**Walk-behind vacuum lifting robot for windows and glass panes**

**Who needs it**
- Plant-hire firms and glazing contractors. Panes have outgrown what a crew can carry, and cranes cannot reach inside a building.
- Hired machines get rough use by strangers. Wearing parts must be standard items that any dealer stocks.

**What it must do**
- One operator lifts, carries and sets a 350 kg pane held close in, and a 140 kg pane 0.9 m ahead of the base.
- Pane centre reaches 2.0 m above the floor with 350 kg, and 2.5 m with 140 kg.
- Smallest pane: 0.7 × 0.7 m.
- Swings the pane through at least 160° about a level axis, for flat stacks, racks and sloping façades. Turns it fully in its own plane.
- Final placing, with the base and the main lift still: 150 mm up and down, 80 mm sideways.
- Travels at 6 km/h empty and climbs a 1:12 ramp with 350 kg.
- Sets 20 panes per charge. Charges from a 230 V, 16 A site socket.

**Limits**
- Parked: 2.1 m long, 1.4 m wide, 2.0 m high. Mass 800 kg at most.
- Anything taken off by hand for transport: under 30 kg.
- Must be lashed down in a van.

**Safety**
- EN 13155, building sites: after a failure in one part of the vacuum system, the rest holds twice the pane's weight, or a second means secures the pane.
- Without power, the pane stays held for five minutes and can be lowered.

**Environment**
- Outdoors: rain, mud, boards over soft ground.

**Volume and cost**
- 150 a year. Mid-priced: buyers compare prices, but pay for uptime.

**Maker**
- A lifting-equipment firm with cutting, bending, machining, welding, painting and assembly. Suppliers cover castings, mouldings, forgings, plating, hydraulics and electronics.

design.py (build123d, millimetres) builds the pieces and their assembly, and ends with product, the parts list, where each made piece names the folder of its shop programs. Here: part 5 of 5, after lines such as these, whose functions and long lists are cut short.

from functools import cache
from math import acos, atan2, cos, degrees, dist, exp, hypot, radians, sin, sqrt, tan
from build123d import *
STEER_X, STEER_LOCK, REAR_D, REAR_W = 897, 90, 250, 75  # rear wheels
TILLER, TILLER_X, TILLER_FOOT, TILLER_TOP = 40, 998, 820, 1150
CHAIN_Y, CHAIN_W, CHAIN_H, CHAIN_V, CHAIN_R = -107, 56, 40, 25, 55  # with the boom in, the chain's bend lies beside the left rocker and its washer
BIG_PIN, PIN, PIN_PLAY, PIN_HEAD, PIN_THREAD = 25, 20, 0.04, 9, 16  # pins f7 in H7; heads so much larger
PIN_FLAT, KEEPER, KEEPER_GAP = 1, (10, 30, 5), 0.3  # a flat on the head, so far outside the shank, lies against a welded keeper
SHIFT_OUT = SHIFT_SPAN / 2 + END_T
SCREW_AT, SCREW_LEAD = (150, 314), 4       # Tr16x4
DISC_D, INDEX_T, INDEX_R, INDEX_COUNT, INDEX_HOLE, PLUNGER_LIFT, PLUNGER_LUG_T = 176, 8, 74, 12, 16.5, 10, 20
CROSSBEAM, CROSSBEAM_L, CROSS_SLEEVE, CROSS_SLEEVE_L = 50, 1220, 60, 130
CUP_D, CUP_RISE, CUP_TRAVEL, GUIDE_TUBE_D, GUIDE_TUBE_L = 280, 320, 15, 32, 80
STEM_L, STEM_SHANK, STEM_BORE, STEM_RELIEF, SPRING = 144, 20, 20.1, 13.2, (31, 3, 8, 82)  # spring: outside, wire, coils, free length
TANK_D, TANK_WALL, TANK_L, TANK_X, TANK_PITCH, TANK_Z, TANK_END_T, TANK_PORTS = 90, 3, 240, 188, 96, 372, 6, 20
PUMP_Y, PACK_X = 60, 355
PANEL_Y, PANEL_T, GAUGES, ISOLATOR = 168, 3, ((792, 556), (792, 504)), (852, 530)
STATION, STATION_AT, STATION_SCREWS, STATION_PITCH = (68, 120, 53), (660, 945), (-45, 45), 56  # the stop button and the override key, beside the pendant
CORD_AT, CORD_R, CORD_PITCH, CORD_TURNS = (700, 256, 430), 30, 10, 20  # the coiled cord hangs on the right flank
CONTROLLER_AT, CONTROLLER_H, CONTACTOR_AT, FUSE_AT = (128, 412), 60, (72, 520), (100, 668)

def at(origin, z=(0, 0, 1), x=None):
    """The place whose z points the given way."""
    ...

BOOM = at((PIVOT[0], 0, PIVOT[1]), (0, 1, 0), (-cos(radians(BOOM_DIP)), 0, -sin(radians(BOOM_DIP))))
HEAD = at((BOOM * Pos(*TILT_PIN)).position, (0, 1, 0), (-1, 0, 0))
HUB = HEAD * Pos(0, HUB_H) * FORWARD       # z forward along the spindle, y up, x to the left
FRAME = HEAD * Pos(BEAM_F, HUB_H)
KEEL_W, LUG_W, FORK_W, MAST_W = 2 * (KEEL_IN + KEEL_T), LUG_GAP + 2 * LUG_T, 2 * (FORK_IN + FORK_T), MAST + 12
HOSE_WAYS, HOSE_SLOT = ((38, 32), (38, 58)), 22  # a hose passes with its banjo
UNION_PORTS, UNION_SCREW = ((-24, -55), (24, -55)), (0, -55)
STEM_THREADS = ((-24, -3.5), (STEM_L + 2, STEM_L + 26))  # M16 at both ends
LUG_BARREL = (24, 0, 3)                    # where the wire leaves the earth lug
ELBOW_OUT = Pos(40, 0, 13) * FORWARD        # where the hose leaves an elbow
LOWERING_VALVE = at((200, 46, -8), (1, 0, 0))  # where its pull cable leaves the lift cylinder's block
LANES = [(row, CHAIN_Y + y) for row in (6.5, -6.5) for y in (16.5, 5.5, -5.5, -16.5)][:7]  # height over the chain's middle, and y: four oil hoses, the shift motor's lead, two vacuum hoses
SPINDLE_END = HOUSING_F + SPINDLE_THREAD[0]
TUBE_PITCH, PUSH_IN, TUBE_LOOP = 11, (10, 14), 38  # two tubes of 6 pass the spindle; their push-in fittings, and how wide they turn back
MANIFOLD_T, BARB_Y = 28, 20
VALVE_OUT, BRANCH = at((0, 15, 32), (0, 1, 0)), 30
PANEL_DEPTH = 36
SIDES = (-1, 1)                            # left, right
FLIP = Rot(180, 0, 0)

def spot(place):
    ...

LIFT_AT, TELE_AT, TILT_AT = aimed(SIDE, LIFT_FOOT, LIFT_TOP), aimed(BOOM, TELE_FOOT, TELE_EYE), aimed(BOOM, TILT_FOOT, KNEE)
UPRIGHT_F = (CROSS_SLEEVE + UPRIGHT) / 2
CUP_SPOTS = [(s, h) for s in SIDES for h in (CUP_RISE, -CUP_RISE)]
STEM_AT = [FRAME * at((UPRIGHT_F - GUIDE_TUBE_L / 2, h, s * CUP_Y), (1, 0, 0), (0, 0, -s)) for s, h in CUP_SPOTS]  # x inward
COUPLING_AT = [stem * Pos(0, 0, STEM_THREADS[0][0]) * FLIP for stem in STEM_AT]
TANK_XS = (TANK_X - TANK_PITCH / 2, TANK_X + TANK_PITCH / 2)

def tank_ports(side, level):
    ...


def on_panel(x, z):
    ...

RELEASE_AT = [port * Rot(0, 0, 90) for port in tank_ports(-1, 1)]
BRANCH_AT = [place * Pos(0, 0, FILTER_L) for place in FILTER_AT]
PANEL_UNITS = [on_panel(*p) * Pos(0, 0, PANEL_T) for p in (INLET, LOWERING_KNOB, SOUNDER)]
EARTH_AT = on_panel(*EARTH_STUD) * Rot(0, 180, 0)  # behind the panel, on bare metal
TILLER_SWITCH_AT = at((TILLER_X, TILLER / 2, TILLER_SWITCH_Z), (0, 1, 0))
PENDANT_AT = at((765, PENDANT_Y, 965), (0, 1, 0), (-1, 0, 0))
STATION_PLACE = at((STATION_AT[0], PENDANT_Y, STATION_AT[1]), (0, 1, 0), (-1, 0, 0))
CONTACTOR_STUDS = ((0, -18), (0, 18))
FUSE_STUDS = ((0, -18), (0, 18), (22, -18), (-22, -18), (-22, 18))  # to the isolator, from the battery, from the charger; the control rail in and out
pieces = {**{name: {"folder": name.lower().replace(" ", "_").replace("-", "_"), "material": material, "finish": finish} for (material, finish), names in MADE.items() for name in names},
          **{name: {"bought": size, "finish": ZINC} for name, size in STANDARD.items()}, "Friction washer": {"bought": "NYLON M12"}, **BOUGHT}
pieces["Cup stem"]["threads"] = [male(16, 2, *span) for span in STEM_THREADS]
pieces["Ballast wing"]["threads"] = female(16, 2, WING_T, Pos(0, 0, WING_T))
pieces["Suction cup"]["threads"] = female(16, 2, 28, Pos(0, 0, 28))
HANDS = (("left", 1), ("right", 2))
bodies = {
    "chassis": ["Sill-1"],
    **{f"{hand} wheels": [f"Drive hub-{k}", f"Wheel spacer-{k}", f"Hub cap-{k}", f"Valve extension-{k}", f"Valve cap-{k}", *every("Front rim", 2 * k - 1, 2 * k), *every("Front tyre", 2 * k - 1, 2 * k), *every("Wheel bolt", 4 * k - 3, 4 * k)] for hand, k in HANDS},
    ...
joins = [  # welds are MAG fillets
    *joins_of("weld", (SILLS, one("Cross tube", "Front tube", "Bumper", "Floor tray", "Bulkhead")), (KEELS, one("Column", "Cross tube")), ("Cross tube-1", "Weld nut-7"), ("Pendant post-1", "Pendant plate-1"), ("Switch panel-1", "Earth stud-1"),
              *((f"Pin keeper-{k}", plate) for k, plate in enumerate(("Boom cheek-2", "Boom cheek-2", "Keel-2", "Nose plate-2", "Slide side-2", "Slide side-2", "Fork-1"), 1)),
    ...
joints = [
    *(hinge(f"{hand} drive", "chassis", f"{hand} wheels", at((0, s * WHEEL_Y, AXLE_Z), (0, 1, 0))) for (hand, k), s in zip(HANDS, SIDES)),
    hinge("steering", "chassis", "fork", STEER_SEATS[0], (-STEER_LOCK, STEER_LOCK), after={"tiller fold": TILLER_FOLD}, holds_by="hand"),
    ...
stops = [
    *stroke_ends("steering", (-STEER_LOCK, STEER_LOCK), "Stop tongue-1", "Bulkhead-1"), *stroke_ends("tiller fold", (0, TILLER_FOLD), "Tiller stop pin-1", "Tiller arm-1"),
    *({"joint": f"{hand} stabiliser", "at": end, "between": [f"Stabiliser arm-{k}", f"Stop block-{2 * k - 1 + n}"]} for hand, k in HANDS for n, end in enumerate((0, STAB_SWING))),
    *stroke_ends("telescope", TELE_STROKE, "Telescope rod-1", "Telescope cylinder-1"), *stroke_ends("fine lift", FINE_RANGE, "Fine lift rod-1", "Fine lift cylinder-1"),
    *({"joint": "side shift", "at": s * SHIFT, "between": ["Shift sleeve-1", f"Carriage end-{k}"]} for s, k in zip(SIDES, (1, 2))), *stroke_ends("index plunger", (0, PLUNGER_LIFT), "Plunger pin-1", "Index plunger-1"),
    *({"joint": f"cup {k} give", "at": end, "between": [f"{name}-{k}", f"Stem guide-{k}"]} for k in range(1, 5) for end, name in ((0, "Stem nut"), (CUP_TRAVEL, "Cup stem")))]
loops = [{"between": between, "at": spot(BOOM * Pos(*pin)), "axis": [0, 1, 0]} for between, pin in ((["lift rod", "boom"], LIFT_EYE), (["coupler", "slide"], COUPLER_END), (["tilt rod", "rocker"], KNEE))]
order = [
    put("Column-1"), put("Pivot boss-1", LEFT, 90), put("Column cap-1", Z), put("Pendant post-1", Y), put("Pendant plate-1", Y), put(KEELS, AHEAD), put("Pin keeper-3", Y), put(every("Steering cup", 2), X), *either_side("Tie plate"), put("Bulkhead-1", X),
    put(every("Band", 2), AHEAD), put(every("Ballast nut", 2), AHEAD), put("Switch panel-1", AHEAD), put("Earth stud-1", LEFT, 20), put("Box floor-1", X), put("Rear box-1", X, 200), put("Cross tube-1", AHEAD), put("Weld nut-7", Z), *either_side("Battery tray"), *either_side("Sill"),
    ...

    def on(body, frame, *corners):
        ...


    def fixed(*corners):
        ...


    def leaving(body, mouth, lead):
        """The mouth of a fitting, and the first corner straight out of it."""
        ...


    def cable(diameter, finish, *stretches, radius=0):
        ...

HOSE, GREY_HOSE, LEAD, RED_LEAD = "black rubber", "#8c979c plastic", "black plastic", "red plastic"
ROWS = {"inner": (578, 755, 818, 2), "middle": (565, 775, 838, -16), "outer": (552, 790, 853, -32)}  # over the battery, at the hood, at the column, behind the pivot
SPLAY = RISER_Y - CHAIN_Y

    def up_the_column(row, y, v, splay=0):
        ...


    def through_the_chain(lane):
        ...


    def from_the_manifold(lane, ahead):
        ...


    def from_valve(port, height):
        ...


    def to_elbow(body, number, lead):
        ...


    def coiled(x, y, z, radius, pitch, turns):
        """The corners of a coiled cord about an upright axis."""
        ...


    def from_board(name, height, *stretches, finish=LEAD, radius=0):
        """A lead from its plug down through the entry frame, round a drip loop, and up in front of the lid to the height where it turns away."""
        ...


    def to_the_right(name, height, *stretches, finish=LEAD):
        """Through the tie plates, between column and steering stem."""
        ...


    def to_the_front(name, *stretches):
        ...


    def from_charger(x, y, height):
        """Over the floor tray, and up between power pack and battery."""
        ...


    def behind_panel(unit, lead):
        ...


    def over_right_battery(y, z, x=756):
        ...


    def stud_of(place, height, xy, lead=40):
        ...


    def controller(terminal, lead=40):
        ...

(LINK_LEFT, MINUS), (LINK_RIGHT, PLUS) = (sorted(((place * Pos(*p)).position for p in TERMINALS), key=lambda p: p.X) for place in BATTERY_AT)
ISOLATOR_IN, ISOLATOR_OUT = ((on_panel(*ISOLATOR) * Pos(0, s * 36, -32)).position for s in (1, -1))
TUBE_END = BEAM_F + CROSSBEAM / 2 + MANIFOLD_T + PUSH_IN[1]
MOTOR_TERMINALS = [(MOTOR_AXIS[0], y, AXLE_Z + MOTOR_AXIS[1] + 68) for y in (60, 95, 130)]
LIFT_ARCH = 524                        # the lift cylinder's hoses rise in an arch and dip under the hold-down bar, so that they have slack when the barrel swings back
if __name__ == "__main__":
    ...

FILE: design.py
    TILLER_LOOP = ((850, 115, 680), (875, 130, 720), (880, 50, 740))  # left untied under the hood: it pays out as the tiller's lead wraps round the steering cup at full lock
    oil_hoses = [  # thermoplastic, DN5, one wire braid, bend radius 30, for 210 bar
        cable(10, HOSE, from_valve(5, LIFT_ARCH), to_elbow("lift barrel", 0, 38), radius=40),
        cable(10, HOSE, from_valve(4, LIFT_ARCH - 8), fixed((400, -4, LIFT_ARCH - 12), (450, -15, LIFT_ARCH - 30)), to_elbow("lift barrel", 1, 38), radius=40),
        *(cable(10, HOSE, from_valve(port, ROWS["outer"][0] - 13 * k), up_the_column("outer", y, 57), on("boom", BOOM, (u, 57, y)), to_elbow("boom", 2 + k, 14), radius=55)
          for k, (port, y, u) in enumerate(((6, -68, 70), (7, -80, 130)))),
        *(cable(10, HOSE, from_valve(port, ROWS["middle"][0]), through_the_chain(lane), radius=CHAIN_R + 6) for lane, port in enumerate((3, 2, 1, 0))),
        *(cable(10, HOSE, from_the_manifold(lane, 760 + 25 * lane), to_elbow("tilt barrel", 4 + lane, 35)) for lane in (0, 1)),  # in an S, for their shortening under pressure
        *(cable(10, HOSE, from_the_manifold(2 + k, 800), on("inner boom", BOOM, (1090, -150 + 14 * k, -118 - 14 * k), (1190, 10 + 14 * k, -114 - 14 * k)),
                on("slide", HEAD, (-50, HOSE_WAYS[k][1] + 50, -128)), to_elbow("slide", 6 + k, 92), radius=45) for k in (0, 1))]
    vacuum_hoses = [  # two circuits, each on two cups that lie diagonally
        cable(8, GREY_HOSE, fixed((TANK_X, 40 - PUMP_Y, 280), (TANK_X, 12, 280), (238, 18, 284), (238, 190, 290)), leaving("chassis", tank_ports(1, -1)[1] * Pos(0, 0, 30), 34)[::-1]),
        cable(8, GREY_HOSE, fixed((TANK_X, 40 + PUMP_Y, 280), (TANK_X, 150, 280), (TANK_XS[0], 190, 284)), leaving("chassis", tank_ports(1, -1)[0] * Pos(0, 0, 30), 34)[::-1]),
        *(cable(6, GREY_HOSE, leaving("chassis", branch * Pos(0, 0, BRANCH + 12), 24), fixed((x + 30, y, 512), (410, y, 560), (765, y, 560)), leaving("chassis", on_panel(*gauge) * Pos(0, 0, PANEL_T - 40) * FLIP, 131 - y)[::-1])
          for branch, x, gauge, y in zip(BRANCH_AT, TANK_XS, GAUGES, (96, 104))),
        *(cable(10, GREY_HOSE, on("chassis", branch, (0, 28, BRANCH / 2), (0, 83 - 18 * k, BRANCH / 2)), fixed((310, LANES[5 + k][1] + SPLAY, ROWS["inner"][0])), through_the_chain(5 + k), radius=CHAIN_R - 6)
          for k, branch in enumerate(BRANCH_AT)),
        *(cable(10, GREY_HOSE, from_the_manifold(5 + k, 800), on("inner boom", BOOM, (1130, -175, -96 - 12 * k)), on("slide", HEAD, (0, -70, -110 - 12 * k), (170, 5, -110 - 12 * k)),
                on("saddle", HUB, (x + 12, -190, 240), (x, y, 240), (x, y, SPINDLE_END + 22)), radius=60) for k, (x, y) in enumerate(UNION_PORTS)),
        *(cable(6, GREY_HOSE, on("cup frame", HUB, *((x, s * TUBE_PITCH / 2, f) for x, f in ((0, SPINDLE_END + 12 + PUSH_IN[1]), (0, TUBE_END + 22), (-s * TUBE_LOOP, TUBE_END + 22), (-s * TUBE_LOOP, TUBE_END))))) for s in SIDES),
        *(cable(10, GREY_HOSE, leaving(f"cup {k + 1}", COUPLING_AT[k] * ELBOW_OUT, 45),
                on("cup frame", FRAME, *(((-35, 150, s * 325), (-25, 270, s * 140), (25, 130, s * 50)) if h > 0 else ((-35, -365, s * 270), (-25, -390, s * 70), (25, -140, s * 35))),
                   *((CROSSBEAM / 2 + 16, h / CUP_RISE * rise, s * BARB_Y) for rise in (75, 36))), radius=95) for k, (s, h) in enumerate(CUP_SPOTS))]

    # Supply: two AGM batteries in series, 24 V 95 Ah, through the 200 A fuse and the isolator. The charger (12 A) feeds in ahead of the isolator through a 20 A fuse;
    #   its mains lead, with the earth, runs inside the body from the capped inlet, and its inhibit contact stops the traction controller while the mains are on.
    # Earth: a green-and-yellow wire of 2.5 mm2 joins the inlet's earth to a stud of its own, welded to the chassis and masked from the powder.
    # Battery watch: the traction controller's discharge monitor works the indicator on the tiller head. At a fifth of the charge its lock-out output drops the board's lift relay:
    #   boom and fine lift no longer rise and the pendant's warning lamp and buzzer are on, while lowering, travel and the vacuum stay.
    # Power rail, 25 mm2, behind the line contactor: traction controller (200 A for seconds, where the motor's peak asks 185; motor on M1 and M2, brake 1 A on its own output)
    #   and power pack (83 A, by its speed controller, which the pendant's knob sets).
    # Control rail, 2.5 mm2, from the isolator through a 20 A fuse to the board's four fuses:
    #   motion, 10 A: eight valve coils (0.75 A), the power pack's enable and the shift motor (4.2 A, two reversing relays), each by a pendant key, and the load pin;
    #   one of 5 A for each vacuum circuit: its pump (2.1 A), by the switch on its tank;
    #   watch, 2 A: warning switches, release valves (0.2 A each), the pendant's lamps and buzzer, and the sounder's charge.
    #   The pendant's cord has cores of 0.14 mm2: the two that the motion rail feeds, the stop loop and the overload lamp, each pass a further fuse of 2 A at its plug.
    # Overload: the load pin opens when the rear axle bears less than 900 N. Then only the telescope can be drawn in, or the frame shifted sideways, and the pendant's lamp and buzzer are on.
    #   While the override key of the stop station is held, boom and fine lift can also be lowered and the head tilted, but nothing reaches out or rises.
    #   Without any current, the knob on the switch panel pulls the lift cylinder's lowering valve open, and the boom sinks through its orifice and the valve bank to the tank.
    # Travel: the controller gives 6 km/h only while both circuits are released. With the cups on it gives 0.8 km/h and ramps of 0.3 m/s2, so that the spring brake cannot tip the machine,
    #   and the same tractive force as empty: 550 N steadily, 1100 N for ten minutes (soil, or a ramp of 1:12, with 350 kg) and 1900 N over a sill. It drives only while the tiller switch,
    #   in series with the tiller head, is closed; otherwise it ramps down and brakes.
    # Vacuum: each circuit runs pump, check valve, tank, release valve, filter, branch block, cups. Gauge and warning switch sit on the branch block, on the cups' side.
    #   Short of -0.6 bar in either circuit, or with a broken lead or a dead watch rail, boom and fine lift do not rise and the sounder runs on its own cell, until the isolator is turned off.
    # Release: one key gives plus and the other ground, and only both together, held for 2 s, pull in the relay of each valve, which holds itself until the grip key is pressed.
    #   The sounder runs while a key is down, so it warns of a release and of a key that sticks.
    # The two emergency stops, on the pendant and on the stop station, in series, open the keys' supply (the release too), the contactor's coil and the controller's key input; the brake falls in and the holding valves shut, while the vacuum stays.
    # The leads under the hood are tied into harnesses, and run through the tie plates in conduit
    power_cables = [
        cable(10, LEAD, fixed(LINK_LEFT, LINK_LEFT + (0, 50, 6), LINK_RIGHT + (0, -50, 6), LINK_RIGHT)),
        cable(10, RED_LEAD, fixed(PLUS, PLUS + (0, 0, 80), (790, 110, 686)), stud_of(FUSE_AT, 26, FUSE_STUDS[1])[::-1]),
        cable(10, RED_LEAD, stud_of(FUSE_AT, 26, FUSE_STUDS[0], 52), fixed(ISOLATOR_IN)),
        cable(10, RED_LEAD, fixed(ISOLATOR_OUT, ISOLATOR_OUT + (0, 0, -36), (790, 72, 462)), stud_of(CONTACTOR_AT, 42, CONTACTOR_STUDS[1], 92)[::-1]),
        cable(10, RED_LEAD, stud_of(CONTACTOR_AT, 42, CONTACTOR_STUDS[0], 44), fixed((824, 76, 420)), controller(3, 50)[::-1]),
        cable(10, RED_LEAD, controller(3), over_right_battery(152, 384), fixed((PACK_X + 15, 160, 440), (PACK_X + 15, 160, 360))),
        cable(10, LEAD, fixed(MINUS, (700, -120, 526), (695, 56, 522), (775, 56, 522), (780, 62, 384)), controller(0, 50)[::-1]),
        cable(10, LEAD, controller(0), over_right_battery(86, 384), fixed((395, 110, 440), (PACK_X, 110, 380), (PACK_X, 110, 327))),
        *(cable(d, LEAD, controller(terminal), over_right_battery(y, z), fixed((100, motor[1], 470), (motor[0], motor[1], 365), motor))
          for d, terminal, y, z, motor in zip((10, 10, 5), (1, 2, 5), (114, 128, 139), (384, 384, 440), MOTOR_TERMINALS)),
        cable(5, LEAD, from_charger(-6, 145, 290), fixed((412, 104, 360), (PACK_X + 9, 104, 360), (PACK_X + 9, 104, 326))),
        cable(5, RED_LEAD, from_charger(14, 174, 556), fixed((620, 130, 556), (730, 126, 556), (780, 56, 660)), stud_of(FUSE_AT, 26, FUSE_STUDS[2], 60)[::-1]),
        cable(7, LEAD, from_charger(26, 184, 570), fixed((620, 112, 580), (700, 90, 618)), behind_panel(0, 45)),
        cable(3.5, "#7fb535 plastic", on("chassis", EARTH_AT * Pos(0, 0, 1), LUG_BARREL, (40, 0, 3), (36, 0, 48)), on("chassis", PANEL_UNITS[0] * Pos(0, -7), (0, 0, -PANEL_DEPTH - 18), (0, 0, -PANEL_DEPTH)))]
    control_cables = [
        cable(4, LEAD, from_charger(4, 164, 550), fixed((620, 144, 550), (745, 144, 550), (745, 168, 440)), controller(6, 40)[::-1]),
        cable(4, RED_LEAD, fixed(ISOLATOR_OUT, ISOLATOR_OUT + (0, 0, -20), (892, 134, 474), (884, 124, 590)), stud_of(FUSE_AT, 26, FUSE_STUDS[3], 18)[::-1]),
        cable(4, LEAD, leaving("chassis", on_panel(*ISOLATOR) * FLIP * Pos(-16, 0, 48), 16), behind_panel(2, 20)),
        to_the_right("plus", 643, fixed((864, 66, 686)), stud_of(FUSE_AT, 26, FUSE_STUDS[4], 30)[::-1], finish=RED_LEAD),
        from_board("minus", 480, fixed((770, MINUS.Y, 548), MINUS + (20, 0, 30), MINUS)),
        to_the_right("contactor", 616, fixed((908, CONTACTOR_AT[0], 580), (908, CONTACTOR_AT[0], CONTACTOR_AT[1] + 32))),
        to_the_right("controller", 621, fixed((858, 54, 570), (846, 54, 470)), controller(6, 26)[::-1]),
        to_the_right("pack", 627, fixed((830, 66, 600), (756, 72, 545), (412, 72, 545), (400, 140, 440), (PACK_X - 15, 145, 400), (PACK_X - 15, 145, 360))),
        to_the_right("stop", 638, fixed((848, 46, 740), (830, 46, 822), (720, 70, 822)), leaving("chassis", STATION_PLACE * at((0, -STATION[1] / 2 - 20, STATION[2] / 2), (0, -1, 0)), 43)[::-1]),
        to_the_right("sounder", 633, behind_panel(2, 24)),
        from_board("pendant", 650, fixed((871, -62, 650), (871, 72, 650), (820, 54, 720), (795, 52, 812), (720, 140, 800), (630, 226, 660), (630, 226, CORD_AT[2])),
                   coiled(*CORD_AT, CORD_R, CORD_PITCH, CORD_TURNS)[1:], fixed((760, 200, 740)), on("chassis", PENDANT_AT, (-30, -168, 19), (-30, -125, 19))),
        from_board("load pin", 540, fixed((804, -50, 540), (804, -50, 500)), coiled(820, -66, 480, 16, -6, 8), fixed((824, -56, 277)),
                   on("fork", Pos(STEER_X, 0, 0), (-70, 0, 264), (-54, 30, 263), (-54, FORK_W / 2 + 8, 263), (0, FORK_W / 2 + 16, 200), (0, FORK_W / 2 + 16, REAR_D / 2 + PIN / 2 + PIN_FLAT))),
        cable(6, LEAD, controller(4, 30), fixed((846, 62, 600), *TILLER_LOOP, (880, 50, 797)), on("fork", Location(), (950, 34, 797), (1009, 0, 797)), on("tiller", Location(), (1009, 0, 900), (1009, 0, TILLER_TOP))),
        cable(4, LEAD, leaving("tiller", TILLER_SWITCH_AT * FLIP, 20), on("tiller", Location(), (987, 0, TILLER_TOP - 60), (987, 0, TILLER_TOP))),
        from_board("valves", 536, fixed((640, -153, 536), (415, -150, 536), (385, -124, 470), (PACK_X + 20, -116, 412), (PACK_X + 20, -82, 412))),
        *(lead for k, (x, valve, branch, y) in enumerate(zip(TANK_XS, RELEASE_AT, BRANCH_AT, (-PUMP_Y, PUMP_Y))) for lead in (
            to_the_front(f"switch {k + 1}", fixed((282 - 6 * k, -120, 436), (276 - 6 * k, 100, 430 + 6 * k), (x, 150, 436), (x, 150, TANK_Z + TANK_PORTS + 13))),
            to_the_front(f"pump {k + 1}", fixed((296, -150 - 5 * k, 450), (278, -145, 290), (232, -140, 270 + 8 * k), (240, -96, 266 + 8 * k), (262, y - 20, 255), (250, y, 250), (TANK_X + 40, y, 250))),
            to_the_front(f"warning {k + 1}", fixed((x + 30, -118, 488)), on("chassis", branch, (-38, 40, BRANCH / 2 + 6), (-38, 13, BRANCH / 2))),
            to_the_front(f"release {k + 1}", fixed((x + 50, -186, 440)), on("chassis", valve, (44, -38, 32), (13, -38, 32))))),
        from_board("shift", 570, fixed((803, -52, 630), (755, -52, 690)), through_the_chain(4)[2:], radius=CHAIN_R - 6),
        cable(7, LEAD, from_the_manifold(4, 800), on("inner boom", BOOM, (1130, -186, -85)), on("slide", HEAD, (0, -84, -106), (170, -8, -106)),
              on("carriage", HEAD, (175, 70, 0), (172, 100, 150), (SCREW_AT[0] + 22, SCREW_AT[1] - 135, SHIFT_OUT + 42)), radius=50)]
    lowering_cable = cable(6, LEAD, behind_panel(1, 55)[::-1], fixed((740, 62, 600), (545, 62, 600)), leaving("lift barrel", LIFT_AT * LOWERING_VALVE, 100)[::-1], radius=40)
    cables = [*oil_hoses, *vacuum_hoses, *power_cables, *control_cables, lowering_cable]
    product = {
        "name": "Vacuum glazing lifting robot, walk-behind, 350 kg", "yearly": 150, "pieces": pieces, "bodies": bodies, "joins": joins, "joints": joints, "stops": stops, "loops": loops,
        "couples": [{"follows": "shift screw", "drive": "side shift", "ratio": -360 / SCREW_LEAD, "between": ["Shift lead screw-1", "Shift nut-1"], "unit": True}],
        "springs": [{"copy": f"Cup spring-{k + 1}", "from": ["cup frame", spot(place * Pos(0, 0, GUIDE_TUBE_L))], "to": [f"cup {k + 1}", spot(place * Pos(0, 0, STEM_L))]} for k, place in enumerate(STEM_AT)],
        "rolls": {"along": [-1, 0, 0], "wheels": [["left drive", "Front tyre-1"], ["right drive", "Front tyre-3"], ["left rear wheel", "Rear tyre-1"], ["right rear wheel", "Rear tyre-2"]]},
        # At 210 bar, with the boom level and the head upright. Port reliefs hold the telescope's push and the fine lift to 100 bar; the telescope pulls 13.5 kN.
        # Fully out, its pads lie 246 apart and ask 10.8 kN of push at a friction of 0.3. At its forward end the tilt gives 3900 N m, where the load asks 1900;
        # at the rated load the two couplers together never carry more than 23.5 kN.
        # The brake of the cylinders is their holding valves, and that of the side shift its self-locking screw and worm
        # Each side's wheels get half of the transaxle's motor torque through its 32:1 gearing.
        "drives": [*({"joint": f"{hand} drive", "by": ["Transaxle-1", f"Drive hub-{k}"], "rated": 55, "peak": 190, "speed": 480, "brake": True, "with": f"{HANDS[2 - k][0]} drive"} for hand, k in HANDS),
                   {"joint": "boom lift", "by": ["Lift cylinder-1", "Lift rod-1"], "rated": 12000, "peak": 13000, "speed": 5, "brake": True},
                   {"joint": "telescope", "by": ["Telescope cylinder-1", "Telescope rod-1"], "rated": 11800, "peak": 12500, "speed": 50, "brake": True},
                   {"joint": "head tilt", "by": ["Tilt cylinder-1", "Tilt rod-1"], "rated": 4300, "peak": 4550, "speed": 8, "brake": True},
                   {"joint": "fine lift", "by": ["Fine lift cylinder-1", "Fine lift rod-1"], "rated": 7500, "peak": 8000, "speed": 25, "brake": True},
                   {"joint": "side shift", "by": ["Shift gear motor-1", "Shift lead screw-1"], "rated": 2000, "peak": 4000, "speed": 12, "brake": True}],
        # At the warning's -0.6 bar and a friction of 0.5 the four cups hold 2.0 times an upright pane of 350 kg, and the two of one circuit 1.0 times.
        # Where each circuit must hold twice the load (EN 13155, building sites), the limit is 175 kg, and a heavier pane is slung to the crossbeam as its second hold.
        # Load chart, on level ground: 350 kg retracted, 220 kg half out as it stands here, 155 kg fully out. It has 1.5 against tipping with the pane upright and 1.33 at the worst tilt,
        # where the rear axle still bears 1040 N. With the pane upright it keeps 1.3 as it stops at 0.6 m/s2, twice the controller's ramp.
        "tools": [{"on": "Crossbeam-1", "at": spot(FRAME * Pos(UPRIGHT_F - GUIDE_TUBE_L / 2 + STEM_L + 42, 0)), "payload_kg": 350}],
        "cables": cables, "order": order,
        "show": [{"move": {"tiller fold": 45, "telescope": -250, "roll": 400}, "seconds": 0.9}, {"move": {"steering": 40}, "seconds": 0.4}, {"move": {"steering": 0}, "seconds": 0.4},
                 {"move": {"tiller fold": 0, "boom lift": 45, "telescope": 200, "head tilt": -45}, "seconds": 1.4}, {"move": {"index plunger": PLUNGER_LIFT}, "seconds": 0.2},
                 {"move": {"frame rotation": 90, "head tilt": 40}, "seconds": 1.2}, {"move": {"frame rotation": 0, "head tilt": 0, "boom lift": 0, "telescope": 0}, "seconds": 1.4},
                 {"move": {"index plunger": 0, "fine lift": -100, "side shift": 45}, "seconds": 0.8}],
        "spec": {"grams": 656000, "volts": 24, "use": "outdoor",
                 "flows": [{"of": "air", "bar": 0.65, "in": spot(stem * Pos(0, 0, STEM_L + 24)), "out": spot(stem * Pos(0, 0, STEM_THREADS[0][0] + 11)), "bore": 6} for stem in STEM_AT]}}
